Hand-over after the visit to a maker of small appliances. They run their own assembly cells, and their own fitters pay for and carry out the repairs. They need a table-mounted, four-axis SCARA assembly robot arm. With similar customers we expect 1,000 a year. Price aim: about €8,000 for the arm, without its control cabinet.

**Work**
- Reach 700 mm, vertical stroke 200 mm, payload 6 kg at most and 3 kg usually.
- Speeds: shoulder 375°/s, elbow 600°/s, lift 1,600 mm/s, tool rotation 2,000°/s.
- A quarter turn in 0.25 s with a tool of 0.05 kg m².
- Press parts in with 150 N. Repeat within ±0.03 mm.
- Full reach to 120° either side of straight ahead; parts as near as 230 mm to the shoulder axis; the tool shaft's end gets down to the table top.

**What it fits**
- Table: four M8 on 150 x 150 mm and two 6 mm pins. The foot may cover 300 x 200 mm. Headroom is 850 mm.
- Their tool holders clamp on a 25 mm round shaft with a flat. Tubes need a 15 mm passage through it.
- At the outer arm: two 6 mm air lines, one 4 mm, a 15-way signal line and a network line.
- The separate cabinet runs on single-phase 230 V; the arm may draw 1.2 kW.

**Conditions**
- Dry factory hall, IP20, ISO 10218-1. Two shifts, 4,000 hours a year, for four years.
- On loss of power the load stays up. A fitter must be able to release it by hand.
- Two fitters lift the arm without a crane: 30 kg at most.
- The encoder battery is changed from outside, with the arm on its table. Moving cables wear first, so they must come out as a set, without cutting or soldering.

# The design

**What 6 kg at 700 mm asks**

1. **Load case.** Stretched out, the payload alone puts 6 × 9.81 × 0.7 = 41 Nm on the shoulder bearing. With the arm's own weight I estimate 116 Nm, plus 55 from swinging at full speed and 40 from lifting at 8 m/s²: 211 Nm. I estimate the inertia about the shoulder at 7.5 kg m², of which the payload is 2.9.

2. **Links of 400 and 300 mm.** Two links of 350 would raise the payload's inertia at the elbow from 0.54 to 0.74 kg m². With ±150° at the elbow, the shaft comes within √(400² + 300² − 2 × 400 × 300 × cos 30°) = 205 mm of the shoulder. The shoulder turns ±132°.

3. **Lift only the tool shaft.** Lifting both links on a column would move about 23 kg with the payload: 23 × (9.8 + 8) = 409 N. A shaft at the nose moves 7.2 kg, or 128 N.

**Two joints that must not tilt**

4. **Strain wave reducers of the hat type.** They are short and free of backlash, which the repeatability needs. At the shoulder, a size 25 cup type allows 156 Nm of tilt, too little for 211; the hat type allows 258. Its 80:1 set gives 81:1 here, so 62.5 rpm needs 5,063 rpm from a 6,000 rpm motor. Its 134 Nm peak brakes the arm from full speed in about 70°. At the elbow, a size 20 gives 51:1 and 5,100 rpm. Holding the elbow square while the shoulder swings takes 63 Nm, of 73. Its bearing allows 187 Nm.

5. **The elbow motor rides on the elbow.** A motor in the base would need a belt along the 400 mm link, and its stretch would show at the tool. Here the 1.15 kg motor adds 1.15 × 0.4² = 0.18 kg m², under 3%. Both joints use the same 400 W motor, so the fitters stock one spare.

6. **Extruded inner arm.** The price aim decides this: one 120 x 68 mm section, sawn and milled, saves a third casting die. Its walls are 6 mm above and below, 3 mm at the sides. A turned cup at each joint ties the two thick walls together, so both carry the tilting load. I estimate 0.12 mm of drop at the tool under 6 kg, to be measured.

7. **Cast base and outer arm.** Both need seats and a hollow inside, which a gravity die gives at 1,000 a year. The base is 204 mm high, which puts the shaft's end between 186 mm above the table and 14 mm below it.

**One shaft that lifts and turns**

8. **Ball screw with spline tracks, 25 mm, bore 18 mm.** One nut lifts the shaft; both together turn it. The lead of 25 mm needs 64 turns a second, and 48:60 teeth make that 4,800 rpm at the motor. A 200 W motor gives 175 N rated and 520 N peak. Nut, pulleys and rotor have an estimated 0.00025 kg m², seen at the nut, which acts like 0.00025 × (2π / 0.025)² = 16 kg more to speed up. At 8 m/s² that makes 128 + 16 × 8 = 256 N; at the 12.8 m/s² that 1,600 mm/s takes within the stroke, 7.2 × (9.8 + 12.8) + 16 × 12.8 = 368 N.

9. **Two belts in series for rotation.** The quarter turn needs 4 × 1.57 / 0.25² = 100 rad/s², or 5 Nm. A 0.64 Nm motor through (72/22) × (48/16) = 9.8:1 gives 6 Nm rated, 18 peak. One belt stage from the same 16-tooth pinion would need a 250 mm wheel, over a nose 114 mm wide. A third strain wave reducer loses on price. At the peak the second belt pulls 18 Nm / 38.2 mm = 471 N, of 560 allowed.

10. **Two brakes.** The hanging 7.2 kg puts 71 N × 25 mm / 2π = 0.28 Nm on the screw nut, 0.23 Nm at the lift motor; its brake holds 1.3. With only that nut held, the shaft would spin itself down. A 0.5 Nm brake on the intermediate shaft holds 1.5 Nm at the tool shaft.

**Ends of travel**

11. **Stops, so far for jogging only.** Clamped collars land on rubber 10 mm beyond each end of the stroke. The shoulder meets sleeved pins at 133°, the elbow a padded block at 153°. A 250 mm/s jog puts an estimated 3.2 and 2.3 kN on them. At full speed the shoulder holds ½ × 7.5 × 6.5² ≈ 160 J, which pins of this size can't take, so the controller slows both joints toward their limits.

**Sixteen lines past two joints**

12. **One 40 mm conduit over the arm.** The motors stand on the joints' axes, so no bore is left for cables. In the base every line unplugs or unscrews, so the harness comes out with the conduit. The bundle is tied to a steel plate at each end, with releasable ties, since plain ones would have to be cut.

**Making**
- Base, outer arm: A356, gravity die cast, T6, milled; draft 1 to 2° on the base, 1.5 to 4° on the arm.
- Inner arm: 6063-T6 extrusion, milled from both sides.
- Cups, pulleys and their flanges, motor flange, nut support, idler housing, stop sleeve: 6061-T6, turned. Pulleys come from toothed bar, so no teeth are cut.
- Intermediate shaft: C45, turned, bearing seats ground. Stop pins, collars, washers: free-cutting steel, turned.
- Motor and idler plates, panels, brackets, clamp rings, elbow stop: laser-cut steel. Both belt-drive motors share one plate shape. Name plate and shoulder lid: laser-cut aluminium.
- Cover: PC-ABS V0, since it encloses 230 V motors. Nose cover and end caps: ABS. Access plug: PP. All are injection moulded.
- Buffers: NBR, die-cut; polyurethane tube on the pins.
- Bought: motors, reducers, ball screw and nuts, belts, bearings, brakes, conduit fittings, connectors, cell, fasteners.

**Assembly and service**
1. Join the shoulder motor to its flange and lower it into the base; add the reducer, pins and harness anchor.
2. Press the cups into the inner arm; screw it to the shoulder's output.
3. On a bench, fit the elbow reducer and motor, the spline nut and the intermediate shaft to the outer arm.
4. Lay in the second roll belt, fit the roll motor into the first, and tension both by their sliding plates. Fit the lift motor and its belt, lower the ball screw through the lift belt and the second roll belt, and tension the lift belt.
5. Join the arms; fit the harness, covers and bottom plate, and last the rear panel with the cell.

**Check against the brief**
The model that follows doesn't have stops for full speed yet, and the arm can't go out without them.
- Reach, stroke: met. Speeds: shoulder and elbow met by the ratios above. The lift motor needs 4,800 rpm, or up to 5,220 while the tool turns at full speed too, and the rotation motor 2,000 / 6 × 9.8 = 3,270; the supplier must confirm the top speed of both 200 W motors, and the lift motor's torque there. With 6 kg, 8 m/s² would take the lift only to √(8 × 0.2) = 1.26 m/s within the stroke, so the controller allows it 1.6² / 0.2 = 12.8 m/s² while shoulder and elbow stand still. That puts 116 + 7.2 × 12.8 × 0.7 = 181 Nm on the shoulder bearing and takes 368 N of the lift motor's 520 N peak. It is above the 175 N rating, so how often a cycle can repeat it is to be tested.
- Payload: met with one joint at a time at full speed, with its centre on the tool shaft's axis, and with the lift held to 8 m/s² at 6 kg while the arm swings, and to 20 m/s² at 3 kg. Full speed at both joints already puts an estimated 253 Nm on the shoulder bearing, of 258: too close for an estimate, so it has to be worked out again from weighed parts. Any upward ramp at that moment, even the braking of a descent, could overload it (253 + 40 = 293 Nm at 8 m/s²). So the controller moves the lift only while one of the two joints stands still, or both turn at half speed at most: 116 + (253 − 116) / 4 + 40 = 190 Nm. An emergency stop keeps the lift to its limit too: its full 520 N would brake a descent at (520 − 71) / (7.2 + 16) = 19.4 m/s², and with the shoulder at full speed that makes 116 + 55 + 7.2 × 19.4 × 0.7 = 269 Nm. The elbow's bearing isn't shown to hold with both joints at full speed: with the shaft down, the payload pulls outward with 6 × (6.5² × 0.4 + 17² × 0.3) = 622 N, 306 mm below it, or 190 Nm of 187. The arm's weight takes part of that off; what remains must be worked out, and one joint slowed if it is too much.
- Quarter turn: met; the tool takes 5 Nm, and the 18 Nm peak leaves enough for the drive's own inertia. Press force: met, 175 N rated.
- Repeatability: to be tested.
- Side reach 132°, near reach 205 mm, table level: met. Behind the shoulder, the shaft must stay 125 mm from the base's middle plane.
- Foot 258 x 176 mm: met. Height: 757 mm over the conduit with the arm straight ahead; the arch rises as the shoulder turns, so its highest point is to be tested.
- Table pattern, tool shaft, 18 mm bore, user lines: met.
- Power: the motors' ratings add up to 1,200 W; the draw over a cycle, with losses, is to be tested. All four at their ratings would pass 1.2 kW, so the controller must cap their sum.
- Mass: met. The parts add up to about 23.6 kg, over my own 21 kg budget.
- Load held: met. Release by hand: met. The button needs 24 V and would be dead without mains, so a 24 V battery in the cabinet feeds it then, 14 W for both brakes; how fast the freed 7.2 kg sinks has to be tested. IP20: to be tested. ISO 10218-1: missed at the stops, the rest to be tested. After a drive fault, braking is weaker, and the arm can reach a stop. The pins and the elbow's block must become stops that catch the arm with 6 kg and both joints at full speed; their size and place have to be worked out, and may cost part of the 12° that the shoulder has to spare, and of the elbow's 4.8° (230 mm from the shoulder takes 145.2°). The lift's rubber would have to take ½ × (7.2 + 16) × 1.6² = 30 J, and needs sizing for that too.
- 16,000 hours: the intermediate shaft's loaded bearing lasts over 20,000 at half speed; the rest is to be tested, after the lives of reducers, ball screw and belts have been calculated for the customer's cycle.
- Battery: met, behind a lid in the rear panel. Cables: met; four leads end on the bottom plate, so I count on lifting the arm off its table. Changing the lift or second roll belt means drawing the ball screw.
- Price: not costed; suppliers' quotes have to settle it before release. The extrusion, belts, shared motors and shared plate serve it.
- Also open: the cover's warp, and the reducer ratings, which the supplier must confirm.

design.py (build123d, millimetres) builds the pieces and their assembly, and ends with product, the parts list, where each made piece names the folder of its shop programs. Its other words: bodies: what moves as one, the first standing still; joins: how the copies of a body hold; joints: a tree, each at 0 in the pose drawn; stops: copies that meet at the end of a range; couples: gears, screws, belts and cables; cables: drawn only; order: each copy with the way it comes from, and how far; show: about six seconds of the product at work; stands: false if it is held, hung or bolted down; mounted: what a wall, door or bench holds; in_place: wound, tied or threaded where it sits; carries: the load of its use; yearly: how many are made in a year; spec: the ratings, loads, sizes and flows of such a product; drives: what moves each axis; tools: tool points with their payload; unit: two parts of one bought reducer or screw. Part 1 of 4:

FILE: design.py
"""Four-axis SCARA robot: 700 mm reach, 200 mm stroke, 6 kg payload."""

import math
from collections import namedtuple
from functools import cache

from build123d import *


# Axes
INNER_LINK, OUTER_LINK = 400, 300
J1_RANGE, J2_RANGE, J4_RANGE, STROKE = 132, 150, 360, 200
OVERRUN = 10  # from each end of the stroke to where a collar meets its buffer
J2_OVERRUN = 3

# Metric threads: pitch and clearance hole
PITCH = {2.5: 0.45, 3: 0.5, 4: 0.7, 5: 0.8, 6: 1, 8: 1.25}
CLEAR = {2.5: 2.9, 3: 3.4, 4: 4.5, 5: 5.5, 6: 6.6, 8: 9}
SUNK_HEAD = 2.24  # ISO 10642 head, in thread diameters
LEAD_IN, EDGE = 0.5, 0.3  # chamfers
FIT = 0.04  # off a spigot's diameter
PRESS = 0.05
DOWEL_L, DOWEL_PROUD, DOWEL_WALL = 12, 4, 2.5
DOWEL_PLAY = 1  # in its slot, along the joint's radius

# Servo motors, from the mounting face
Motor = namedtuple("Motor", "frame pilot circle bolt shaft shaft_l key key_l end_thread stack encoder")
MOTOR_400 = Motor(60, 50, 70, 5, 14, 30, 5, 16, 5, 72, 25)
MOTOR_200 = MOTOR_400._replace(stack=55)
ROLL_200 = MOTOR_200._replace(shaft=11, key=4, key_l=14, end_thread=4)  # the thin shaft leaves a wall under the pinion's teeth
MOTOR_FLANGE_T, MOTOR_PILOT_H, SHAFT_SHOULDER, BRAKE_L, MOTOR_THREAD_L = 7, 3, 4, 32, 10.5
SOCKET_OUT, SOCKET_BACK, PLUG_L, PLUG_RIM = 5, 12, 12, 2
POWER_NOSE, ENCODER_NOSE, BRAKE_NOSE = (14, 8), (10, 10), (16, 4)  # none of the three plugs goes into another's socket
KEY_DEPTH = {3: (1.8, 1.4), 4: (2.5, 1.8), 5: (3, 2.3)}  # DIN 6885: in the shaft, in the hub
HUB_OVER = 0.5  # a hub stands past its shaft, so that the washer clamps it
BIG_WASHER, SMALL_WASHER = (20, 3, 5), (15, 2, 4)  # diameter, thickness, screw

# Strain wave reducers, from the output face
Reducer = namedtuple("Reducer", "ratio flange flange_at flange_t pilot length circle bolts bolt output out_circle out_bolts out_thread out_depth cup oring out_oring brim_t spline_h dowel")
# Both are of the hat type: the flexspline's brim and the bearing's outer ring are fixed on the motor's side, the circular spline is the output.
# J1's 85 mm roller circle allows 258 Nm. Stretched out with 6 kg it carries 211: 116 of weight, 55 from swinging at full speed, 40 from lifting at 8 m/s2.
REDUCER_25 = Reducer(80, 110, 12, 22, 88, 46, 102, 12, 4, 85, 77, 16, 4, 18, 62, 90, 66, 3.5, 10, 4)
# J2 is of the high-torque series: 73 Nm at the peak. Held square with 6 kg while J1 swings at full speed, it carries 63. Its 70 mm roller circle allows 187 Nm.
REDUCER_20 = Reducer(50, 90, 9.5, 19, 72, 45.5, 84, 12, 3, 70, 62, 16, 3, 17, 50, 74, 53, 3, 8.5, 3)
DIAPHRAGM_T, BRIM_PILOT_H, WAVE_NECK, REDUCER_SEAT_H, OUTPUT_SUNK = 0.7, 2, (22, 28), 6, 1.5
ORING_CORD, ORING_GROOVE, MOTOR_ORING = 1.5, (2.1, 1.15), 53
Clamp = namedtuple("Clamp", "d bore t")  # steel rings under the heads of the output screws
SHOULDER_CLAMP, ELBOW_CLAMP = Clamp(87, 67, 3), Clamp(71, 53, 3)

# Base
BASE_H, BASE_FRONT, BASE_REAR, BASE_EDGE, BASE_DRAFT = 204, 86, -170, 3, 1
BASE_W, BOX_W, BOX_R = 135, 110, 7.5
FLANK_END, BOX_START = -94, -149
BASE_WALL, REAR_WALL, DECK_T = 5, 8, 10
FOOT_T, FOOT_LIP, FOOT_R, FOOT_ROOT = 20, 1, 22, 2
FOOT_W, FOOT_EDGE = 176, 0.5
BOLT_PITCH, BOLT_X = 150, -42  # mounting face: four M8 on 150 x 150
LOCATING_D = 6  # two 6 H7 holes
WELL_D, WELL_WALL, WELL_BRIDGE, LEDGE_BORE, LEDGE_Z = 114, 5, 45, 86, 151
BASE_EARTHS, BASE_EARTH_L = [(-38, -49), (-38, 49), (38, 49)], 10  # under the ledge, one for each earth wire
J1_FLANGE_D, J1_FLANGE_T = 110, 10
BOTTOM_X, BOTTOM_W, BOTTOM_R, BOTTOM_T, BOTTOM_SUNK, BOTTOM_GAP = (-165, 83), 132, 12, 1.5, 4.5, 0.5
BOTTOM_SCREWS = [(x, side * 58) for x in (-150, 68) for side in (-1, 1)]
CONDUIT_X, CONDUIT_D = -135, 40
FITTING_D, FITTING_H, FITTING_AF, FITTING_HEX = 51, 54, 48, 15
FITTING_THREAD, FITTING_PITCH, FITTING_TAIL, FITTING_BORE = 36, 1.5, 10, 29
LATCH_SIZE, LATCH_Z, LATCHES = (11, 8), 38, 4
STOP_D, STOP_H, STOP_PLACES = 24, 18, [(-136, side * 40) for side in (-1, 1)]
STOP_PIN, STOP_FOOT, STOP_SUNK, STOP_THREAD_L, STOP_STRETCH = 16, 3.5, 3, 11.5, 0.4
NAME_AT, NAME_SIZE, NAME_PITCH, NAME_T = (-57, 46), (84, 47), (74, 39), 1

# The harness in the conduit: each line's diameter, in order round the bundle
OUTER_LINES = {"network": 5, "blue air": 6, "lift encoder": 5, "roll encoder": 5, "J2 encoder": 5, "J2 power": 6, "roll power": 6, "lift power": 6, "grey air": 6, "user": 6}
INNER_LINES = {"small air": 4, "button": 3, "lift brake": 4, "earth": 2.5, "lamp": 3}
CENTRE_LINE = {"roll brake": 3}
BUNDLE_D, INNER_CIRCLE, SEAL_T, SEAL_GRIP = 27.6, 8.4, 8, 0.4
TIE_W, TIE_T, TIE_BAR, TIE_SLOT, TIE_PLATE_W = 4.8, 1.3, 12, (3.5, 6), 25  # a cable tie passes two slots, round the bar between them
ANCHOR_T, ANCHOR_R = 2, 2  # sheet and bends of the plates that the harness is tied to
ARM_TIE_DOWN, ARM_TIE_H, ARM_TIE_FOOT, ARM_TIE_SCREWS = 17, 12, -18, (-12, 2)  # under the user panel
BASE_TIE_Z, FINGER_Z, ANCHOR_W, ANCHOR_WINDOW, ANCHOR_TOE, SHELF_Z, SHELF_END = 181, 174, 98, 70, -100, 100, -81  # under the deck
ANCHOR_SCREWS = [(-107, side * 30) for side in (-1, 1)]
POWER_TRUNK, ENCODER_TRUNK = (20, 9), (16, 12)  # the harness's plugs in the base; they pass through the conduit's fittings
COUPLER_X, COUPLER_Y, COUPLER_PITCH, COUPLER_EAR, COUPLER_H, COUPLER_TAIL = -95, 24, 33, 2, 6, 12

# Rear panel, across and up as seen from behind
PANEL_T, PANEL_W, PANEL_Z = 2, 94, (23, 196)
WINDOW_W, WINDOW_Z = 72, (29, 184)
PANEL_SCREWS = [(side * 41.5, 32 + k * 51) for k in range(4) for side in (-1, 1)]
POWER_AT, SIGNAL_AT = (17, 50), (-19, 65)
REAR_AIR = [(k * 22, 104) for k in (-1, 0, 1)]
REAR_DSUB, REAR_NET, REAR_EARTH = (13, 126), (-21, 128), (-22, 37)
LID_AT, LID_SIZE, LID_OPENING, LID_SCREWS = (0, 164), (72, 38), (62, 20), [(0, -15), (0, 15)]
LID_T, HOLDER_SIZE, HOLDER_FLOOR, HOLDER_SCREWS = 2.5, (58, 17, 13), 1.5, [(-15, 0), (15, 0)]

# Panel fittings: thread, pitch, length behind the face, the nut's flats
Bulkhead = namedtuple("Bulkhead", "thread pitch tail nut")
POWER, SIGNAL = Bulkhead(28, 1.5, 16, 33), Bulkhead(24, 1.5, 16, 29)
AIR, BUTTON, LAMP, NET = Bulkhead(12, 1, 16, 14), Bulkhead(12, 1, 16, 14), Bulkhead(16, 1, 16, 22), Bulkhead(20, 1.5, 18, 24)
CONDUIT = Bulkhead(FITTING_THREAD, FITTING_PITCH, FITTING_TAIL, 44)
NUT_T, PANEL_PLAY, LOCK_WASHER_T = 4, 0.3, 0.5
CLINCH = {3: (4.2, 6.3, 1.5), 4: (5.4, 7.9, 2)}  # self-clinching nuts: hole, body, height
STUD_D, STUD_L, JACK_HOLE, JACK_L = 4, 10, 3.2, 7
DSUB_PITCH, DSUB_CUTOUT, DSUB_SHELL, DSUB_TAIL = 33.3, (30.5, 13), (27.5, 10.7), 12  # D-sub to IEC 60807, shell size A, 15 ways, mounted from the front

# Battery and brake board, on the bottom plate
BOARD_X, BOARD_SIZE, BOARD_T, BOARD_PITCH, STANDOFF_H, STANDOFF_D = -85, (64, 64), 1.6, 55, 8, 4.2
BOARD_PLUGS = {"cabinet": (-22, 0), "cell": (-8, 22), "lift brake": (8, -22), "roll brake": (8, 22), "button": (22, 0), "lamp": (-8, -22)}

# Inner arm, an extrusion
ARM_Z, ARM_H, ARM_R, ARM_ENDS = 208, 68, 6, (-62, 453)
ARM_W = 120
ARM_SIDE, ARM_WALL, ARM_PORT = 3, 6, 4.5
CAP_SCREWS = [(a * 54, b * 26.5) for a in (-1, 1) for b in (-1, 1)]
CAP_SIDE, CAP_CROWN, CAP_EDGE, CAP_SEAT, CAP_NOTCH = 15, 20, 3, 4, 9
CAP_WALL, CAP_TONGUE, CAP_THREAD_L = 2.5, 3, 10
NOTCH_WALL, CAP_ROOT = 2, 1  # the wall behind the screws' notches, and the radius of the cap's inside corners
# A cup in each joint ties both walls of the arm to the reducer's output
Cup = namedtuple("Cup", "d bore hole sunk")  # sunk: its rim under the arm's face
J1_CUP, J2_CUP = Cup(96, 88, 66, 0.5), Cup(80, 72, 52, 1.5)
CUP_PRESS, CUP_RELIEF, CUP_FLOOR = 0.08, 1, 6.5
CUP_GROOVE = 73.4, 6, 3  # for the elbow's plug: diameter, distance from the rim, width
ARM_LID_D, ARM_LID_T, ARM_LID_CIRCLE = 112, 1, 104
PLUG_D, PLUG_T, PLUG_WALL, PLUG_BARB, PLUG_RETURN, PLUG_TABS, PLUG_NOTCH = 79.6, J2_CUP.sunk, 1.2, 0.45, 35, (8, 14), (8, 34)
PLUG_FLAT = 0.8  # off the plug's rim, so that the gate's vestige stays clear of the arm's bore
BLOCK_X, BLOCK_SIZE = 307, (38, 16, 10)
BLOCK_SCREWS, BLOCK_DOWEL, BLOCK_DOWEL_SIZE, BLOCK_PAD = [(-11.5, 0), (1.5, 0)], (13, 0), (8, 16), (16, 9, 4)
DOG_END, DOG_Z = 84, 2.5  # the lug under the outer arm that meets the block's pads

# Outer arm, from the elbow axis on the inner arm's top
ELBOW_R, NOSE_R, BOSS_D, BOSS_Z = 84, 57, 139, 1.5
UNDER_Z, RIM_Z, BAND_DRAFT, BAND_R = 11, 52, 4, 9
FLOOR_Z, LIP_Z, POST_Z, SEAT_Z, RIB_Z = 15.5, 59, 76, 21, 30
LIP_INSET, ROOM_INSET, ROOM_DRAFT, POST_D, POST_DRAFT, RIB_T = 3.3, 5.7, 3, 11, 1.5, 4
PAD_INSET, PAD_W = 2.7, 12  # on the lip, under the cover's end screws
J2_WELL_D, J2_THREAD_L, TOWER_D, HORSESHOE_X, BELT_GAP = 96, 7.5, 105, 276, 84
SUPPORT_D, SUPPORT_T, SUPPORT_BORE, SUPPORT_SPIGOT, SUPPORT_SPIGOT_H, SUPPORT_SUNK = 103, 8, 60, 87, 2, 1.5
SUPPORT_CIRCLE, SUPPORT_ANGLES = 95, (-100, -40, 40, 100)
NOSE_STEPS, NOSE_BLEND = ((90, 20), (55, 45)), 7  # diameter and depth of the nose cover's steps
NOSE_WALL, NOSE_DRAFT, NOSE_CIRCLE, NOSE_WELL = 2, 1, 77, 6.8

# Ball screw spline, size 25
QUILL_D, QUILL_L, TIP_Z, COLLAR_D, COLLAR_H, TIP_L = 25, 504, 186, 48, 14, 32
QUILL_BORE, LEAD, TRACK_D = 18, 25, 3
COLLAR_SLIT, COLLAR_THREAD, COLLAR_SCREW_AT, COLLAR_SEAT, COLLAR_NOTCH = 2, 5, 17.5, 6, 10
NUT_BODY, NUT_FLANGE, NUT_CIRCLE, NUT_RING, NUT_RING_CIRCLE = 66, 86, 75, 50, 40
Nut = namedtuple("Nut", "flange_t body_l face tail_d length")
SPLINE_NUT, SCREW_NUT = Nut(6, 31, 9, 40, 64), Nut(8, 31, 9.5, 44, 58)

# Stops of the lift: each collar lands on rubber, and this on a nut of the quill; both covers have room for the collar to follow
COLLAR_BUFFER = 46, 3  # diameter, thickness
NUT_BUFFER, BUFFER_BORE = (40, 6), 27
SLEEVE_FLANGE_T, SLEEVE_GAP, SLEEVE_D, SLEEVE_WALL, SLEEVE_END, SLEEVE_HOLE = 6, 0.5, (58, 48), 3, 5, 28

# Belt drives
Profile = namedtuple("Profile", "name pitch pitch_line back depth groove_r tip_r")
GT3, GT5 = Profile("3GT", 3, 0.38, 1.25, 1.17, 0.85, 0.3), Profile("5GT", 5, 0.57, 1.9, 1.97, 1.47, 0.5)
Belt = namedtuple("Belt", "profile small large length width")  # teeth of both pulleys, pitch length
LIFT_BELT = Belt(GT3, 48, 60, 384, 10)  # pulls 72 N at the peak, of 200 allowed
MOTOR_BELT = Belt(GT3, 22, 72, 276, 15)  # 178 N of 300, on 8 teeth; it loads the motor's shaft with 180 N, of 245 allowed
ROLL_BELT = Belt(GT5, 16, 48, 510, 20)  # 471 N of 560
Flange = namedtuple("Flange", "seat d press")
PULLEY_FLANGE_T, PINION_FLANGE, IDLER_FLANGE, LIFT_FLANGE = 1.5, Flange(17, 25, 0.06), Flange(19, 29, 0.06), Flange(40, 49, 0.08)
FLARE, BELT_PLAY = (2, 0.5), 1.5  # of a flange's belt side: width, depth; between the flanges
PINION_LEAD, LIFT_LEAD = 2, 4  # from a motor's shoulder to the first flange: the belt stays clear of the plates and the nut support
LIFT_FACE, ROLL_FACE, WHEEL_FACE, WHEEL_HUB, HUB_D, PULLEY_SUNK, PULLEY_BORE = 16.5, 22, 17, 5.5, 24, 2, 27
WHEEL_HOLES, PULLEY_COUNTERBORE = (44, 6, 15), (8, 6.5)
PLATE_T, SLOT_TRAVEL, WASHER_T, PULL_HOLE, ROLL_SLACK = 5, 6, 0.8, 5, 6.5
MOTOR_POSTS, IDLER_POSTS = (42, 84), (32, 106)  # pitch along and across the arm

# Intermediate shaft of the roll drive
Bearing = namedtuple("Bearing", "name bore d width inner outer shoulder")
LOWER_BEARING, UPPER_BEARING = Bearing(6202, 15, 35, 11, 21.4, 29, 19), Bearing(6001, 12, 28, 8, 17.1, 23, 16)  # the lower carries 900 N, over 20,000 h at half speed
UPPER_BEARING_Z, BEARING_SUNK, BEARING_PLAY, BEARING_LIPS, SHOULDER_L = 45, 1.5, 0.1, (31, 24), 4
WAVE_SPRING, WAVE_T, WAVE_PRESS = (23.5, 27.6, 1.5), 0.3, 0.2  # bore, diameter, fitted height; strip; drawn into the housing
Seat = namedtuple("Seat", "shaft key key_l")
WHEEL_SEAT, PINION_SEAT, BRAKE_SEAT, IDLER_THREADS = Seat(15, 5, 16), Seat(12, 4, 14), Seat(10, 3, 14), (10.5, 8)
HOUSING_D, HOUSING_CIRCLE, HOUSING_LID, HOUSING_PILOT, HOUSING_THREAD_L = 52, 44, 2.5, 1, 9
Brake = namedtuple("Brake", "frame length circle hub hub_l thread_l")
ROLL_BRAKE = Brake(47, 32, 40, 16, 21.5, 9)  # on the intermediate shaft: a hanging load would else spin the quill down through the braked screw nut

# Cover, from the elbow axis on the outer arm's rim
COVER_DRAFT, COVER_EDGE, COVER_STEP = 2, 9, 1
COVER_WALL, TURRET_HOLE = 2.5, 52
COVER_ROOT = 1.3  # radius of the inside corners round the user panel's well
COVER_TOP = [(-95, 152, 2), (-50, 162, 2), (0, 172, 3), (55, 179, 5), (105, 179, 8), (150, 172, 12), (190, 161, 16), (230, 145, 19), (270, 127, 21), (305, 107, 22), (338, 83, 22), (370, 52, 22)]  # x, crest, fall to the side
COVER_CREASE = [(-95, 122), (-50, 131), (0, 136), (50, 134), (86, 124), (121, 107), (152, 87), (200, 61), (260, 43), (320, 35), (370, 33)]
TURRET_D, TURRET_H, TURRET_BLEND = 65, 138, 5
USER_AT, USER_TILT = (-22, 206), 10  # the conduit fitting's seat, on the outer arm
RECESS_X, RECESS_W, USER_WINDOW_X, USER_WINDOW_W = (-61, 94), 88, (-58, 85), 62
COVER_SCREWS = [(14 + k * 44, side * 37.5) for k in range(3) for side in (-1, 1)]  # on the user panel
END_SCREW_Z = 12

# Harness bracket with the user panel
USER_AIR = [(44, k * 19) for k in (-1, 0, 1)]
USER_DSUB, USER_BUTTON, USER_LAMP, USER_NET = (65, -9), (66, 21), (92, -16), (92, 15)
BRACKET_T, BRACKET_R, BRACKET_LEG_X, BRACKET_WAIST, BRACKET_HEEL = 3, 3, -62, 64, 80
USER_L, USER_W, BRACKET_FOOT_W, BRACKET_FORK, BRACKET_TOE = 116, 90, 124, 72, 0
BRACKET_SCREWS = [(x, side * 54) for x in (-34, -9) for side in (-1, 1)]
BRACKET_EARTH_Z = 110


def around(circle, count, start=0, x=0):
    """Evenly spaced places on a circle."""
    return [polar(circle / 2, start + k * 360 / count, x) for k in range(count)]


def polar(radius, angle, x=0):
    return x + radius * math.cos(math.radians(angle)), radius * math.sin(math.radians(angle))


def corners(length, width, x=0):
    return [(x + a * length / 2, b * width / 2) for a in (-1, 1) for b in (-1, 1)]


def slope(angle):
    return math.tan(math.radians(angle))


def tip_radius(profile, teeth):
    return teeth * profile.pitch / (2 * math.pi) - profile.pitch_line


def centre_distance(belt):
    free = belt.length - (belt.small + belt.large) * belt.profile.pitch / 2
    return (free + math.sqrt(free**2 - 2 * ((belt.large - belt.small) * belt.profile.pitch / math.pi) ** 2)) / 4


def belt_face(belt):
    """Between the flanges of its small pulley."""
    return belt.width + BELT_PLAY


def hub_length(motor):
    return motor.shaft_l - SHAFT_SHOULDER + HUB_OVER


def cup_length(cup):
    return ARM_H - ARM_WALL - cup.sunk


def dowel_angle(reducer):
    """Midway between two output screws."""
    return 180 / reducer.out_bolts


def dowel_place(reducer):
    return polar((reducer.output - reducer.dowel) / 2 - DOWEL_WALL, dowel_angle(reducer))


def dowel_slot_size(reducer):
    return reducer.dowel + DOWEL_PLAY, reducer.dowel + FIT


def output_holes(reducer, x=0):
    return around(reducer.out_circle, reducer.out_bolts, 0, x)


def reducer_holes(reducer):
    return around(reducer.circle, reducer.bolts, 180 / reducer.bolts)


def motor_holes(motor):
    return around(motor.circle, 4, 45)


# Places that follow from the sizes
J1_OUTPUT_Z = ARM_Z + OUTPUT_SUNK
J1_SEAT_Z = J1_OUTPUT_Z - REDUCER_25.flange_at - REDUCER_25.flange_t
J1_MOTOR_Z = J1_OUTPUT_Z - REDUCER_25.length - SHAFT_SHOULDER
WELL_Z = J1_SEAT_Z - J1_FLANGE_T
J2_SEAT_Z = REDUCER_20.flange_at + REDUCER_20.flange_t - OUTPUT_SUNK
J2_WELL_Z = J2_SEAT_Z - REDUCER_SEAT_H
J2_MOTOR_Z = REDUCER_20.length + SHAFT_SHOULDER - OUTPUT_SUNK
PLATE_Z = POST_Z + PLATE_T
LIFT_X = OUTER_LINK - centre_distance(LIFT_BELT)
IDLER_X = OUTER_LINK - centre_distance(ROLL_BELT)
ROLL_X = IDLER_X - centre_distance(MOTOR_BELT)
PLATE_SCREWS = corners(*MOTOR_POSTS, ROLL_X) + corners(*IDLER_POSTS, IDLER_X) + corners(*MOTOR_POSTS, LIFT_X)
SUPPORT_SCREWS = [polar(SUPPORT_CIRCLE / 2, angle) for angle in SUPPORT_ANGLES]
NUT_SCREWS, RING_SCREWS, NOSE_SCREWS = around(NUT_CIRCLE, 6, 30), around(NUT_RING_CIRCLE, 6), around(NOSE_CIRCLE, 3)
LINES = OUTER_LINES | INNER_LINES | CENTRE_LINE
BUNDLE = (  # outward from the arch, and along y
    {name: polar((BUNDLE_D - d) / 2, (k + 0.5) * 360 / len(OUTER_LINES)) for k, (name, d) in enumerate(OUTER_LINES.items())}
    | dict(zip(INNER_LINES, around(INNER_CIRCLE, len(INNER_LINES))))
    | dict.fromkeys(CENTRE_LINE, (0, 0))
)
ANCHOR_X = CONDUIT_X + BUNDLE_D / 2
COUPLERS = {POWER_TRUNK: (COUPLER_X, -COUPLER_Y), ENCODER_TRUNK: (COUPLER_X, COUPLER_Y)}
COUPLER_EARS = [(side * COUPLER_PITCH / 2, 0) for side in (-1, 1)]
COUPLER_SCREWS = [(x, y + along) for x, y in COUPLERS.values() for along, _ in COUPLER_EARS]
ARM_LID_SCREWS = around(ARM_LID_CIRCLE, 4, 45)
FOOT_X = BASE_REAR - FOOT_LIP, BASE_FRONT + FOOT_LIP
FOOT_HOLES = corners(BOLT_PITCH, BOLT_PITCH, BOLT_X)
LOCATING_HOLES = [(BOLT_X, side * BOLT_PITCH / 2) for side in (-1, 1)]
SCREW_NUT_Z = POST_Z + SUPPORT_T - SUPPORT_SUNK
BEARING_Z = PLATE_Z - BEARING_SUNK
BEARING_STACK = UPPER_BEARING_Z + UPPER_BEARING.width
HOUSING_H = BEARING_STACK + WAVE_SPRING[2] - BEARING_SUNK + HOUSING_LID
HOUSING_SCREWS, BRAKE_SCREWS = around(HOUSING_CIRCLE, 4, 45), around(ROLL_BRAKE.circle, 3, 30)
WHEEL_L, PINION_L = WHEEL_HUB + WHEEL_FACE, hub_length(ROLL_200)
IDLER_PINION_L = belt_face(ROLL_BELT) + 2 * PULLEY_FLANGE_T
SLEEVE_Z = SCREW_NUT_Z + SCREW_NUT.body_l
SLEEVE_H = TIP_Z + QUILL_L - COLLAR_H - COLLAR_BUFFER[1] - STROKE - OVERRUN - NUT_BUFFER[1] - (ARM_Z + ARM_H + SLEEVE_Z)
SLEEVE_PILOT = SCREW_NUT.body_l - SCREW_NUT.flange_t

REAR_FACE = Plane((BASE_REAR, 0, 0), (0, -1, 0), (-1, 0, slope(BASE_DRAFT)))
NAME_FACE = Plane((NAME_AT[0], -BASE_W / 2 + NAME_AT[1] * slope(BASE_DRAFT), NAME_AT[1]), (1, 0, 0), (0, -1, slope(BASE_DRAFT)))
ARM_FACES = [Plane((x, 0, ARM_H / 2), (0, way, 0), (way, 0, 0)) for x, way in zip(ARM_ENDS, (-1, 1))]
USER_FACE = Plane((USER_AT[0], 0, USER_AT[1]), (1, 0, slope(USER_TILT)), (-slope(USER_TILT), 0, 1))
END_FACES = [Plane((x - way * END_SCREW_Z * slope(COVER_DRAFT), 0, END_SCREW_Z), (0, way, 0), (way, 0, slope(COVER_DRAFT))) for x, way in ((-ELBOW_R, -1), (OUTER_LINK + NOSE_R, 1))]


# Features
CENTRE = [(0, 0)]


def turned(profile, places=CENTRE, mode=Mode.ADD, on=Plane.XY):
    """A profile of (diameter, z), revolved at each place."""
    with BuildSketch(Plane.XZ) as section:
        Polygon(*[(d / 2, z) for d, z in profile], align=None)
    solid = Solid.revolve(section.sketch.face(), 360, Axis.Z)
    add([on.location * Pos(x, y) * solid for x, y in places], mode=mode)


def disc(d, z0, z1, places=CENTRE, mode=Mode.ADD, on=Plane.XY):
    turned([(0, z0), (d, z0), (d, z1), (0, z1)], places, mode, on)


def holes(d, z0, z1, places=CENTRE, on=Plane.XY):
    disc(d, z0, z1, places, Mode.SUBTRACT, on)


def seat(d, mouth, floor, places=CENTRE):
    """A bore with a lead-in at its mouth."""
    lead = math.copysign(LEAD_IN, floor - mouth)
    turned([(0, mouth), (d + 2 * LEAD_IN, mouth), (d, mouth + lead), (d, floor), (0, floor)], places, Mode.SUBTRACT)


def drill_depth(size, thread):
    return thread + 3 * PITCH[size]


def tapped(size, mouth, end, places=CENTRE, on=Plane.XY):
    """Blind threads, with the tap drill three pitches deeper."""
    core, floor = size - PITCH[size], mouth + math.copysign(drill_depth(size, abs(end - mouth)), end - mouth)
    turned([(0, mouth), (size, mouth), (size, end), (core, end), (core, floor), (0, floor)], places, Mode.SUBTRACT, on)


def countersunk(size, top, bottom, places=CENTRE, on=Plane.XY):
    head = SUNK_HEAD * size
    turned([(0, top + 1), (head, top + 1), (head, top), (CLEAR[size], top - (head - CLEAR[size]) / 2), (CLEAR[size], bottom), (0, bottom)], places, Mode.SUBTRACT, on)


def rounded(x, y, radius, on=Plane.XY):
    """A rectangle between two x and two y, with round corners."""
    with BuildSketch(on) as sketch, Locations((sum(x) / 2, sum(y) / 2)):
        RectangleRounded(x[1] - x[0], y[1] - y[0], radius)
    return sketch.sketch


def drafted(sketch, height, angle, mode=Mode.ADD):
    """A sketch extruded along its normal (against it, if the height is negative), its walls leaning in by the angle."""
    face = sketch.face()
    way = face.normal_at() * math.copysign(1, height)
    prism = Solid.extrude(face, way * abs(height))
    walls = [wall for wall in prism.faces() if abs(wall.normal_at().dot(way)) < 0.5]
    add(prism.draft(walls, Plane(face.center(), z_dir=way), angle), mode=mode)


def span(size, middle=0):
    return middle - size / 2, middle + size / 2


def hexagon(flats, z=0):
    with BuildSketch(Plane.XY.offset(z)) as sketch:
        RegularPolygon(flats / 2, 6, major_radius=False)
    return sketch.sketch


def level(z):
    return Plane.XY.offset(z)


def edges_at(shape, z):
    return [edge for edge in shape.edges() if all(abs((edge @ t).Z - z) < 1e-3 for t in (0, 0.4, 1))]


def keyway(bore, key, z0, z1):
    """DIN 6885 keyway in a hub, toward +x."""
    with Locations((0, 0, z0)):
        Box(bore / 2 + KEY_DEPTH[key][1], key, z1 - z0, align=(Align.MIN, Align.CENTER, Align.MIN), mode=Mode.SUBTRACT)


def key_plane(shaft, key, z):
    """The floor of a DIN 6885 keyseat on the +x side of a shaft."""
    return Plane((shaft / 2 - KEY_DEPTH[key][0], 0, z), (0, 0, 1), (1, 0, 0))


def keyseat(shaft, key, length, z):
    with BuildSketch(key_plane(shaft, key, z)) as slot:
        SlotOverall(length, key)
    extrude(slot.sketch, key, mode=Mode.SUBTRACT)


# Base
def base_plan(z, wall=0, rear_wall=0):
    """The base's outline at a height, or the room inside its wall."""
    inset = wall + z * slope(BASE_DRAFT)
    rear, nose = BASE_REAR + rear_wall + z * slope(BASE_DRAFT), BASE_FRONT - BASE_W / 2
    flank, box = BASE_W / 2 - inset, BOX_W / 2 - inset
    with BuildSketch(level(z)) as plan:
        with BuildLine():
            Polyline((rear, 0), (rear, box), (BOX_START, box))
            TangentArc((FLANK_END, flank), (BOX_START, box), tangent=(-1, 0))
            Line((FLANK_END, flank), (nose, flank))
            RadiusArc((nose, flank), (nose + flank, 0), flank)
            mirror(about=Plane.XZ)
        make_face()
        fillet([v for v in plan.vertices() if abs(abs(v.Y) - box) < 1e-3 and v.X < BOX_START - 1], BOX_R - z * slope(BASE_DRAFT))
        fillet([v for v in plan.vertices() if abs(v.X - BOX_START) < 1e-3], 8)
    return plan.sketch


def base_room():
    """The hollow of the base, with pockets before and behind the reducer's well."""
    with BuildSketch(level(LEDGE_Z)) as pocket:
        add(Pos(0, 0, -LEDGE_Z) * base_plan(LEDGE_Z, BASE_WALL + 0.5, REAR_WALL + 0.5))
        Circle(WELL_D / 2 + WELL_WALL, mode=Mode.SUBTRACT)
        Rectangle(2 * WELL_BRIDGE, BASE_W, mode=Mode.SUBTRACT)
        fillet([v for v in pocket.vertices() if abs(abs(v.X) - WELL_BRIDGE) < 1e-3], 4.5)
    with BuildPart() as room:
        drafted(base_plan(0, BASE_WALL, REAR_WALL), LEDGE_Z, BASE_DRAFT)
        for face in pocket.sketch.faces():
            drafted(face, BASE_H - DECK_T - LEDGE_Z, BASE_DRAFT)
        fillet(edges_at(room, BASE_H - DECK_T), 3)
    return room.part


def base_outside():
    with BuildPart() as outside:
        drafted(base_plan(0), BASE_H, BASE_DRAFT)
        fillet(edges_at(outside, BASE_H), BASE_EDGE)
        extrude(rounded((FOOT_X[0] - 10, FOOT_X[1] + 10), span(FOOT_W + 20), FOOT_R), FOOT_T)
        fillet(outside.faces().filter_by(Plane.XY).sort_by(Axis.Z)[1].inner_wires()[0].edges(), FOOT_ROOT)
        drafted(rounded(FOOT_X, span(FOOT_W), FOOT_R), BASE_H + 1, BASE_DRAFT, mode=Mode.INTERSECT)
    return outside.part


def rear_window():
    with BuildPart() as window:
        drafted(rounded(span(WINDOW_W), WINDOW_Z, 6, Plane((BASE_REAR - 2, 0, 0), (0, -1, 0), (-1, 0, 0))), -15, 2)
    return window.part


def bottom_plan(gap=0):
    return rounded((BOTTOM_X[0] - gap, BOTTOM_X[1] + gap), span(BOTTOM_W + 2 * gap), BOTTOM_R + gap)


def make_base():
    with BuildPart() as base:
        add(base_outside())
        chamfer(edges_at(base, 0), FOOT_EDGE)
        add([base_room(), rear_window()], mode=Mode.SUBTRACT)
        extrude(bottom_plan(BOTTOM_GAP), BOTTOM_SUNK, mode=Mode.SUBTRACT)
        seat(WELL_D, BASE_H, WELL_Z)
        seat(LEDGE_BORE, WELL_Z, LEDGE_Z - 1)
        holes(REDUCER_25.bolt, LEDGE_Z - 1, WELL_Z, reducer_holes(REDUCER_25))
        holes(FITTING_THREAD, BASE_H - DECK_T - 1, BASE_H, [(CONDUIT_X, 0)])
        holes(CLEAR[8], BASE_H - DECK_T - 1, BASE_H, STOP_PLACES)
        seat(STOP_PIN, BASE_H, BASE_H - STOP_SUNK - LEAD_IN, STOP_PLACES)
        countersunk(4, BASE_H, BASE_H - DECK_T - 1, ANCHOR_SCREWS)
        holes(CLEAR[8], 0, FOOT_T + 1, FOOT_HOLES)
        holes(LOCATING_D, 0, FOOT_T + 1, LOCATING_HOLES)
        tapped(4, BOTTOM_SUNK, BOTTOM_SUNK + 8, BOTTOM_SCREWS)
        tapped(4, LEDGE_Z, LEDGE_Z + BASE_EARTH_L, BASE_EARTHS)
        holes(4, -REAR_WALL - 2, 0, PANEL_SCREWS, REAR_FACE)
        holes(2.5, -BASE_WALL - 1, 0, corners(*NAME_PITCH), NAME_FACE)
    return base.part


# Inner arm
def arm_section():
    """The extrusion's section: thick walls above and below for the reducers, a boss in each corner for the caps' screws."""
    port_y, port_z = (size - ARM_PORT for size in CAP_SCREWS[-1])
    quarter = [(ARM_W / 2 - ARM_SIDE, port_z), (port_y, port_z), (port_y, ARM_H / 2 - ARM_WALL)]
    half = quarter + [(-y, z) for y, z in reversed(quarter)]
    with BuildSketch() as void:
        Polygon(*half, *[(-y, -z) for y, z in half], align=None)
        fillet(void.vertices(), 2)
    with BuildSketch() as section:
        RectangleRounded(ARM_W, ARM_H, ARM_R)
        add(void.sketch, mode=Mode.SUBTRACT)
    return section.sketch


def elbow_dowel():
    x, y = dowel_place(REDUCER_20)
    return INNER_LINK + x, -y


def dowel_slot(reducer, place, angle, mouth, end):
    """Points at the joint's axis: the reducer's pilot alone centres the arm, and the dowel only clocks it."""
    (length, width), lead = dowel_slot_size(reducer), math.copysign(LEAD_IN, end - mouth)
    with BuildSketch(level(mouth)) as slot, Locations(place):
        SlotOverall(length, width, rotation=angle)
    with BuildSketch(level(mouth)) as lead_in, Locations(place):
        SlotOverall(length + 2 * LEAD_IN, width + 2 * LEAD_IN, rotation=angle)
    extrude(slot.sketch, end - mouth, mode=Mode.SUBTRACT)
    drafted(lead_in.sketch, lead, 45, Mode.SUBTRACT)


def make_inner_arm():
    with BuildPart() as arm:
        extrude(ARM_FACES[0] * arm_section(), ARM_ENDS[1] - ARM_ENDS[0], dir=(1, 0, 0))
        seat(REDUCER_25.output, 0, OUTPUT_SUNK)
        holes(CLEAR[REDUCER_25.out_thread], 0, ARM_WALL, output_holes(REDUCER_25))
        dowel_slot(REDUCER_25, dowel_place(REDUCER_25), dowel_angle(REDUCER_25), OUTPUT_SUNK, ARM_WALL)
        seat(REDUCER_20.output, ARM_H, ARM_H - OUTPUT_SUNK, [(INNER_LINK, 0)])
        holes(CLEAR[REDUCER_20.out_thread], ARM_H - ARM_WALL, ARM_H, output_holes(REDUCER_20, INNER_LINK))
        dowel_slot(REDUCER_20, elbow_dowel(), -dowel_angle(REDUCER_20), ARM_H - OUTPUT_SUNK, ARM_H - ARM_WALL)
        seat(J1_CUP.d, ARM_H, ARM_H - ARM_WALL)
        holes(3, ARM_H - ARM_WALL, ARM_H, ARM_LID_SCREWS)
        seat(J2_CUP.d, 0, ARM_WALL, [(INNER_LINK, 0)])
        holes(5, ARM_H - ARM_WALL, ARM_H, near((BLOCK_X, 0), BLOCK_SCREWS))
        holes(BLOCK_DOWEL_SIZE[0], ARM_H - ARM_WALL, ARM_H, near((BLOCK_X, 0), [BLOCK_DOWEL]))
        for face in ARM_FACES:
            tapped(4, 0, -CAP_THREAD_L, CAP_SCREWS, face)
    return arm.part


def joint_cup(size, reducer, grooved=False):
    """The output screws clamp its floor on one wall of the arm; its rim is pressed into the other."""
    body, rim, top, (groove, down, width) = size.d - CUP_RELIEF, size.d + CUP_PRESS, cup_length(size), CUP_GROOVE
    with BuildPart() as cup:
        turned([(size.hole, 0), (body - 2 * LEAD_IN, 0), (body, LEAD_IN), (body, top - ARM_WALL - 2), (rim, top - ARM_WALL), (rim, top), (size.hole, top)])
        seat(size.bore, top, CUP_FLOOR)
        if grooved:
            holes(groove, top - down - width, top - down)
        holes(CLEAR[reducer.out_thread], 0, CUP_FLOOR, output_holes(reducer))
    return cup.part


def make_shoulder_cup():
    return joint_cup(J1_CUP, REDUCER_25)


def make_elbow_cup():
    return joint_cup(J2_CUP, REDUCER_20, grooved=True)


def make_shoulder_lid():
    with BuildPart() as lid:
        disc(ARM_LID_D, 0, ARM_LID_T)
        holes(CLEAR[3], 0, ARM_LID_T, ARM_LID_SCREWS)
    return lid.part


def cap_blank(wall=0):
    """The end cap's outside, or the room inside its wall, with square edges and without the screw notches."""
    with BuildSketch(Plane.XZ) as crown:
        with BuildLine():
            reach = ARM_W / 2 + 1
            ThreePointArc((-reach, CAP_SIDE - wall), (0, CAP_CROWN - wall), (reach, CAP_SIDE - wall))
            Polyline((reach, CAP_SIDE - wall), (reach, -1), (-reach, -1), (-reach, CAP_SIDE - wall))
        make_face()
    with BuildPart() as blank:
        drafted(rounded(span(ARM_W - 2 * wall), span(ARM_H - 2 * wall), ARM_R - wall), CAP_CROWN + 1, 1)
        extrude(crown.sketch, ARM_H, both=True, mode=Mode.INTERSECT)
    return blank.part


def cap_body(wall=0):
    """The blank with its crown's edge rounded."""
    with BuildPart() as body:
        add(cap_blank(wall))
        fillet(body.faces().sort_by(Axis.Z)[-1].edges(), CAP_EDGE - wall)
    return body.part


def cap_notches(wall=0):
    """Round the four screws, open to the flanks."""
    floor = CAP_SEAT if not wall else -1
    with BuildPart() as notches:
        for x, y in CAP_SCREWS:
            with BuildSketch(level(floor)) as notch:
                with Locations((x + math.copysign(10, x), y)):
                    RectangleRounded(20 + CAP_NOTCH + 2 * wall, CAP_NOTCH + 2 * wall, CAP_NOTCH / 2 - 0.1 + wall)
            drafted(notch.sketch, CAP_CROWN + 2, -1)
        if not wall:
            fillet(edges_at(notches, floor), CAP_ROOT)
    return notches.part


def make_end_cap():
    inside = ARM_W / 2 - ARM_SIDE - 0.2
    with BuildSketch(Plane.XZ) as tongue:
        Polygon((inside - 5, -CAP_TONGUE), (inside - 0.6, -CAP_TONGUE), (inside, 0), (inside + 1.5, 0), (inside + 1.5, CAP_SIDE - 2), (inside - 6, CAP_SIDE - 0.5), align=None)
        mirror(about=Plane.YZ)
    with BuildSketch(Plane.YZ) as blades, Locations(*[(side * ARM_H / 8, -CAP_TONGUE) for side in (-1, 1)]):
        Trapezoid(CAP_WALL * 0.6, CAP_CROWN, 90.6, align=(Align.CENTER, Align.MIN))
    with BuildPart() as tongues:
        extrude(tongue.sketch, ARM_H / 2, both=True)
        extrude(blades.sketch, ARM_W / 2, both=True, mode=Mode.INTERSECT)
    with BuildPart() as room:
        add(cap_blank(CAP_WALL))
        add(cap_notches(NOTCH_WALL), mode=Mode.SUBTRACT)
        fillet([edge for edge in room.edges(Select.NEW) if abs((edge % 0.5).Z) > 0.9], CAP_WALL / 2)
        fillet(room.faces().sort_by(Axis.Z)[-1].edges(), CAP_ROOT)
    with BuildPart() as cap:
        add(cap_body())
        add([cap_notches(), room.part], mode=Mode.SUBTRACT)
        add(tongues.part)
        holes(CLEAR[4], 0, CAP_SEAT, CAP_SCREWS)
    return cap.part


# Outer arm
def two_circles(first, second, apart, z=0):
    """Two circles, the second toward +x, and their tangents."""
    angle = math.degrees(math.acos((first - second) / apart))
    with BuildSketch(level(z)) as plan:
        with BuildLine():
            ThreePointArc(polar(first, angle), (-first, 0), polar(first, -angle))
            ThreePointArc(polar(second, angle, apart), (apart + second, 0), polar(second, -angle, apart))
            for side in (-angle, angle):
                Line(polar(first, side), polar(second, side, apart))
        make_face()
    return plan.sketch


def arm_plan(inset, z):
    return two_circles(ELBOW_R - inset, NOSE_R - inset, OUTER_LINK, z)


def post(d, top, draft=POST_DRAFT, root=2):
    """The profile of a drafted boss that flares into the outer arm's floor."""
    foot = d + 2 * (top - FLOOR_Z - root) * slope(draft)
    return [(0, FLOOR_Z - 1), (foot + 2 * root, FLOOR_Z - 1), (foot + 2 * root, FLOOR_Z), (foot, FLOOR_Z + root), (d, top), (0, top)]


def dog_plan():
    """Each flank lies flat on a pad of the elbow stop at the end of the overrun."""
    angle, pad = 180 - J2_RANGE - J2_OVERRUN, BLOCK_SIZE[1] / 2 + BLOCK_PAD[2]
    flank = [(x, x * slope(angle) - pad / math.cos(math.radians(angle))) for x in (J2_WELL_D / 2 + 8, DOG_END)]
    return level(UNDER_Z) * symmetric(flank, 2)


def outer_arm_casting():
    with BuildSketch(level(POST_Z)) as opening:
        add(arm_plan(ROOM_INSET, 0))
        split(bisect_by=Plane.YZ.offset(HORSESHOE_X), keep=Keep.BOTTOM)
        with Locations((HORSESHOE_X, 0)):
            Rectangle(40, BELT_GAP)
        fillet([v for v in opening.vertices() if v.X > HORSESHOE_X - 1 and abs(v.Y) > 1 and abs(abs(v.Y) - BELT_GAP / 2) > 1 or v.X > HORSESHOE_X + 1], 8)
    with BuildPart() as room:
        drafted(opening.sketch, FLOOR_Z - POST_Z, ROOM_DRAFT)
        fillet(edges_at(room, FLOOR_Z), 4)
    with BuildSketch(Plane.XZ) as above_lip:
        Polygon((-ELBOW_R, LIP_Z), (HORSESHOE_X - 16, LIP_Z), (HORSESHOE_X + 2, POST_Z + 1), (-ELBOW_R, POST_Z + 1), align=None)
    with BuildPart() as lug:
        drafted(rounded((-ELBOW_R - 5, 12 - ELBOW_R), span(18), 4, level(FLOOR_Z - 1)), RIM_Z + END_SCREW_Z + 7 - FLOOR_Z, POST_DRAFT)
    with BuildPart() as pads:
        drafted(arm_plan(PAD_INSET, RIM_Z), 2 * END_SCREW_Z - 6, COVER_DRAFT)
        drafted(rounded((-ELBOW_R, OUTER_LINK + NOSE_R), span(PAD_W), 1, level(RIM_Z)), 2 * END_SCREW_Z, COVER_DRAFT, mode=Mode.INTERSECT)
    with BuildPart() as arm:
        drafted(arm_plan(0, RIM_Z), UNDER_Z - RIM_Z, BAND_DRAFT)
        fillet(edges_at(arm, UNDER_Z), BAND_R)
        turned([(0, BOSS_Z), (BOSS_D - 3, BOSS_Z), (BOSS_D - 1, BOSS_Z + 1), (BOSS_D, UNDER_Z - 1.5), (BOSS_D + 3, UNDER_Z), (0, UNDER_Z)])
        drafted(dog_plan(), DOG_Z - UNDER_Z, POST_DRAFT)
        drafted(arm_plan(LIP_INSET, RIM_Z), POST_Z - RIM_Z, COVER_DRAFT)
        add(pads.part)
        add(room.part - lug.part, mode=Mode.SUBTRACT)
        add(Solid.extrude(Pos(0, ELBOW_R) * above_lip.sketch.face(), (0, -2 * ELBOW_R, 0)) - lug.part, mode=Mode.SUBTRACT)
        turned(post(TOWER_D, J2_MOTOR_Z, 2))
        turned(post(NUT_FLANGE + 3, SEAT_Z, 3), [(OUTER_LINK, 0)])
        turned(post(POST_D, POST_Z), PLATE_SCREWS + BRACKET_SCREWS)
        for x, y in PLATE_SCREWS[:2] + BRACKET_SCREWS[:2]:
            web = Rot(0, 0, math.degrees(math.atan2(y, x))) * rounded((TOWER_D / 2 - 4, math.hypot(x, y)), span(POST_D - 1), 1, level(FLOOR_Z))
            drafted(web, J2_MOTOR_Z - 2 - FLOOR_Z, POST_DRAFT)
        for x in (IDLER_X + IDLER_POSTS[0] / 2, LIFT_X + MOTOR_POSTS[0] / 2):
            reach = ELBOW_R - (ELBOW_R - NOSE_R) * x / OUTER_LINK - ROOM_INSET
            drafted(rounded(span(RIB_T + 1.5, x), span(2 * reach), 1.5, level(FLOOR_Z)), RIB_Z - FLOOR_Z, ROOM_DRAFT)
    return arm.part


def at_quill(places):
    return [(OUTER_LINK + x, y) for x, y in places]


def make_outer_arm():
    with BuildPart() as arm:
        add(outer_arm_casting())
        seat(J2_WELL_D, BOSS_Z, J2_WELL_Z)
        seat(REDUCER_20.flange, J2_WELL_Z, J2_SEAT_Z)
        seat(MOTOR_400.pilot, J2_MOTOR_Z, J2_SEAT_Z)
        face_groove(MOTOR_ORING, J2_MOTOR_Z, -1)
        tapped(REDUCER_20.bolt, J2_SEAT_Z, J2_SEAT_Z + J2_THREAD_L, reducer_holes(REDUCER_20))
        tapped(5, J2_MOTOR_Z, J2_MOTOR_Z - MOTOR_THREAD_L, motor_holes(MOTOR_400))
        holes(SUPPORT_SPIGOT - 0.4, SEAT_Z, POST_Z, at_quill(CENTRE))
        seat(SUPPORT_SPIGOT, POST_Z, POST_Z - 2 * SUPPORT_SPIGOT_H, at_quill(CENTRE))
        seat(NUT_BODY, SEAT_Z, UNDER_Z, at_quill(CENTRE))
        holes(5, UNDER_Z, SEAT_Z, at_quill(NUT_SCREWS))
        holes(3, UNDER_Z, SEAT_Z, at_quill(NOSE_SCREWS))
        tapped(4, POST_Z, POST_Z - 10, PLATE_SCREWS + at_quill(SUPPORT_SCREWS))
        tapped(5, POST_Z, POST_Z - 12, BRACKET_SCREWS)
        for face in END_FACES:
            holes(3, -15, 0, on=Plane(Pos(0, 0, RIM_Z) * face.location))
    return arm.part


def nose_body(wall=0):
    """The nose cover's two steps, or the room inside them, which is open below."""
    (upper, step), (lower, depth) = NOSE_STEPS
    upper, lower, step, depth = upper / 2 - wall, lower / 2 - wall, wall - step, -depth
    with BuildPart() as body:
        with BuildSketch(Plane.XZ) as section:
            Polygon((0, 0), (upper, 0), (upper + step * slope(1.5), step), (lower, step), (lower + (depth - step) * slope(NOSE_DRAFT), depth), (0, depth), align=None)
            fillet([v for v in section.vertices() if abs(v.X - lower) < 1e-3], NOSE_BLEND + wall)
            fillet([v for v in section.vertices() if v.Y < -1 and v.X > upper - 2], max(3 - wall, 1))
        revolve(axis=Axis.Z)
    return body.part

def make_nose_cover():
    step = NOSE_STEPS[0][1]
    with BuildPart() as room:
        add(nose_body(NOSE_WALL))
        turned([(0, 0), (NOSE_WELL + 3.4, 0), (NOSE_WELL + 4.2, -step - 4), (0, -step - 4)], NOSE_SCREWS, Mode.SUBTRACT)
    with BuildPart() as cover:
        add(nose_body())
        add(room.part, mode=Mode.SUBTRACT)
        turned([(0, -NOSE_WALL), (NOSE_WELL, -NOSE_WALL), (NOSE_WELL + 0.8, -step - 4), (0, -step - 4)], NOSE_SCREWS, Mode.SUBTRACT)
        holes(CLEAR[3], -NOSE_WALL, 0, NOSE_SCREWS)
    return cover.part


# Cover
def cover_roof(wall):
    """All that lies under the cover's crowned top."""
    reach, sections = ELBOW_R + 6, []
    for k, (x, crest, fall) in enumerate(COVER_TOP):
        before, after = COVER_TOP[max(k - 1, 0)], COVER_TOP[min(k + 1, len(COVER_TOP) - 1)]
        crest -= wall * math.hypot(1, (after[1] - before[1]) / (after[0] - before[0]))
        with BuildSketch(Plane.YZ.offset(x)) as section:
            with BuildLine():
                Bezier((-reach, crest - fall), (0, crest + fall), (reach, crest - fall))
                Polyline((reach, crest - fall), (reach, -10), (-reach, -10), (-reach, crest - fall))
            make_face()
        sections.append(section.sketch.wire())
    return Solid.make_loft(sections)


def cover_recess(wall):
    """The well in which the user panel lies, or the wall round it."""
    floor = Plane(Pos(0, 0, -RIM_Z) * USER_FACE.location).offset(COVER_WALL - wall)
    with BuildSketch(level(TURRET_H)) as plan:
        add(rounded((RECESS_X[0] - wall, RECESS_X[1] + wall), span(RECESS_W + 2 * wall), 8 + wall))
        split(bisect_by=Plane.YZ.offset(RECESS_X[0] + RECESS_W / 2), keep=Keep.TOP)
        with Locations((RECESS_X[0] + RECESS_W / 2, 0)):
            Circle(RECESS_W / 2 + wall)
    with BuildPart() as recess:
        drafted(plan.sketch, 60, -COVER_DRAFT)
        split(bisect_by=floor, keep=Keep.TOP)
        fillet(recess.faces().filter_by(floor)[0].edges(), COVER_ROOT + wall)
    return recess.part


@cache
def cover_body(wall=0):
    """The cover's outside, or the room inside its wall."""
    crease = [(x, z - 1.5 * wall) for x, z in COVER_CREASE]
    with BuildSketch(Plane.XZ) as under_crease:
        with BuildLine():
            Spline(*crease)
            Polyline(crease[-1], (crease[-1][0], 0), (crease[0][0], 0), crease[0])
        make_face()
    with BuildPart() as skirt:
        drafted(arm_plan(wall, 0), 150, COVER_DRAFT)
        extrude(under_crease.sketch, ELBOW_R + 1, both=True, mode=Mode.INTERSECT)
    turret, top = TURRET_D - 2 * wall, TURRET_H - wall
    with BuildPart() as body:
        drafted(arm_plan(wall + COVER_STEP, 0), 190, COVER_DRAFT)
        add(cover_roof(wall), mode=Mode.INTERSECT)
        fillet(body.faces().sort_by(Axis.Z)[-1].edges(), COVER_EDGE - wall)
        turned([(0, 50), (turret + 2 * (TURRET_H - 50) * slope(COVER_DRAFT), 50), (turret, top), (0, top)], [(OUTER_LINK, 0)])
        fillet(body.edges(Select.NEW), TURRET_BLEND)
        fillet(edges_at(body, top), 3.5 - wall)
        add(skirt.part)
        add(cover_recess(wall), mode=Mode.SUBTRACT)
        if wall:
            fillet(body.edges(Select.NEW), COVER_ROOT)
    return body.part


def cover_openings():
    """The window over the user panel, its screw holes, and the hole that the upper collar passes."""
    with BuildSketch(level(TURRET_H)) as window:
        add(rounded((0, USER_WINDOW_X[1]), span(USER_WINDOW_W), 6))
        with Locations((USER_WINDOW_X[0] + USER_WINDOW_W / 2 + 10, 0)):
            SlotCenterToCenter(20, USER_WINDOW_W)
        with Locations((5, 0)):
            Rectangle(14, USER_WINDOW_W)
        with Locations(*[(USER_FACE.from_local_coords((u, v, COVER_WALL / 2)).X, v) for u, v in COVER_SCREWS]):
            Circle(2.6)
    with BuildPart() as openings:
        extrude(window.sketch, 60, dir=(0, 0, 1))
        floor = Plane(Pos(0, 0, -RIM_Z) * USER_FACE.location)
        split(bisect_by=floor, keep=Keep.TOP)
        split(bisect_by=floor.offset(COVER_WALL), keep=Keep.BOTTOM)
        disc(TURRET_HOLE, TURRET_H - COVER_WALL, TURRET_H, [(OUTER_LINK, 0)])
    return openings.part


def make_cover():
    with BuildPart() as cover:
        add(cover_body())
        add(cover_body(COVER_WALL), mode=Mode.SUBTRACT)
        add(cover_openings(), mode=Mode.SUBTRACT)
        for face in END_FACES:
            countersunk(3, 0, -COVER_WALL - 1, on=face)
    return cover.part


# Sheet pieces
def board_holes():
    return corners(BOARD_PITCH, BOARD_PITCH)


def make_bottom_plate():
    with BuildPart() as plate:
        extrude(bottom_plan(), BOTTOM_T)
        holes(CLEAR[4], 0, BOTTOM_T, BOTTOM_SCREWS)
        holes(STANDOFF_D, 0, BOTTOM_T, corners(BOARD_PITCH, BOARD_PITCH, BOARD_X))
    return plate.part


def near(middle, places):
    return [(middle[0] + x, middle[1] + y) for x, y in places]


DSUB_SCREWS = [(side * DSUB_PITCH / 2, 0) for side in (-1, 1)]


def dsub_cutout():
    """The standard opening, which runs out into the jack posts' holes."""
    with BuildSketch() as cutout:
        RectangleRounded(*DSUB_CUTOUT, 2)
        SlotCenterToCenter(DSUB_PITCH, JACK_HOLE)
    return cutout.sketch


def make_rear_panel():
    with BuildPart() as panel:
        extrude(rounded(span(PANEL_W), PANEL_Z, 4), PANEL_T)
        holes(CLEAR[4], 0, PANEL_T, PANEL_SCREWS)
        for fitting, places in ((POWER, [POWER_AT]), (SIGNAL, [SIGNAL_AT]), (AIR, REAR_AIR), (NET, [REAR_NET])):
            holes(fitting.thread + PANEL_PLAY, 0, PANEL_T, places)
        extrude(rounded(span(LID_OPENING[0], LID_AT[0]), span(LID_OPENING[1], LID_AT[1]), 2), PANEL_T, mode=Mode.SUBTRACT)
        extrude(Pos(*REAR_DSUB) * dsub_cutout(), PANEL_T, mode=Mode.SUBTRACT)
        holes(CLINCH[3][0], 0, PANEL_T, near(LID_AT, LID_SCREWS))
        holes(STUD_D, 0, PANEL_T, [REAR_EARTH])
    return panel.part


def make_battery_lid():
    with BuildPart() as lid:
        extrude(rounded(span(LID_SIZE[0]), span(LID_SIZE[1]), 4), LID_T)
        holes(CLEAR[3], 0, LID_T, LID_SCREWS)
        holes(2.5, 0, LID_T, HOLDER_SCREWS)
    return lid.part


def make_name_plate():
    with BuildPart() as plate:
        extrude(rounded(span(NAME_SIZE[0]), span(NAME_SIZE[1]), 2), NAME_T)
        holes(CLEAR[2.5], 0, NAME_T, corners(*NAME_PITCH))
    return plate.part


def make_elbow_stop():
    length, width, height = BLOCK_SIZE
    with BuildPart() as block:
        extrude(rounded(span(length), span(width), 2), height)
        countersunk(5, height, 0, BLOCK_SCREWS)
        holes(BLOCK_DOWEL_SIZE[0], 0, height, [BLOCK_DOWEL])
    return block.part


def make_elbow_pad():
    with BuildPart() as pad:
        extrude(rounded(span(BLOCK_PAD[0]), span(BLOCK_PAD[1]), 1), BLOCK_PAD[2])
    return pad.part


def make_collar_buffer():
    return make_ring(BUFFER_BORE, *COLLAR_BUFFER)


def make_nut_buffer():
    return make_ring(BUFFER_BORE, *NUT_BUFFER)


def tension_plate(posts, length):
    """A plate that slides along the arm on four posts; a gauge pulls it by two holes while it is locked."""
    with BuildSketch() as plate:
        RectangleRounded(length, posts[1] + 14, 5)
        with Locations(*corners(*posts)):
            SlotCenterToCenter(SLOT_TRAVEL, CLEAR[4], mode=Mode.SUBTRACT)
        with GridLocations(0, posts[1], 1, 2):
            Circle(PULL_HOLE / 2, mode=Mode.SUBTRACT)
    return plate.sketch


def make_motor_plate():
    """One shape for the lift and the roll motor."""
    with BuildPart() as plate:
        extrude(tension_plate(MOTOR_POSTS, MOTOR_200.frame), PLATE_T)
        holes(MOTOR_200.pilot + PANEL_PLAY, 0, PLATE_T)
        holes(MOTOR_200.bolt, 0, PLATE_T, motor_holes(MOTOR_200))
    return plate.part


def clamp_ring(size, reducer):
    """Spreads the load of the output screws' heads over a cup's floor."""
    with BuildPart() as ring:
        disc(size.d, 0, size.t)
        holes(size.bore, 0, size.t)
        holes(CLEAR[reducer.out_thread], 0, size.t, output_holes(reducer))
    return ring.part


def make_shoulder_ring():
    return clamp_ring(SHOULDER_CLAMP, REDUCER_25)


def make_elbow_ring():
    return clamp_ring(ELBOW_CLAMP, REDUCER_20)


def make_idler_plate():
    with BuildPart() as plate:
        extrude(tension_plate(IDLER_POSTS, HOUSING_D), PLATE_T)
        holes(BEARING_LIPS[0], 0, PLATE_T)
        seat(LOWER_BEARING.d, PLATE_T, PLATE_T - BEARING_SUNK)
        countersunk(4, 0, -PLATE_T, HOUSING_SCREWS, Plane.YX)
    return plate.part


def bracket_bends():
    """Side view of the bracket: the centres of its two bends, and the angle of the upper one."""
    outer = BRACKET_R + BRACKET_T
    x = BRACKET_LEG_X + outer
    top = USER_AT[1] + (x - USER_AT[0]) * slope(USER_TILT) - outer / math.cos(math.radians(USER_TILT))
    return (x, POST_Z + outer), (x, top), 90 - USER_TILT


def symmetric(half, radius):
    """An outline from its upper half, with all but its first corner rounded."""
    with BuildSketch() as outline:
        Polygon(*[(x, -y) for x, y in half], *reversed(half), align=None)
        fillet([v for v in outline.vertices() if v.X > half[0][0] + 1e-3], radius)
    return outline.sketch


def bracket_foot():
    """The forked foot, which straddles the elbow motor."""
    heel = bracket_bends()[0][0]
    with BuildSketch() as foot:
        add(symmetric([(heel, BRACKET_HEEL / 2), (heel + 4, BRACKET_HEEL / 2), (heel + 12, BRACKET_FOOT_W / 2), (BRACKET_TOE, BRACKET_FOOT_W / 2), (BRACKET_TOE, BRACKET_FORK / 2), (-BRACKET_FORK / 2, BRACKET_FORK / 2)], 3))
        with Locations(*BRACKET_SCREWS):
            Circle(CLEAR[5] / 2, mode=Mode.SUBTRACT)
    return foot.sketch
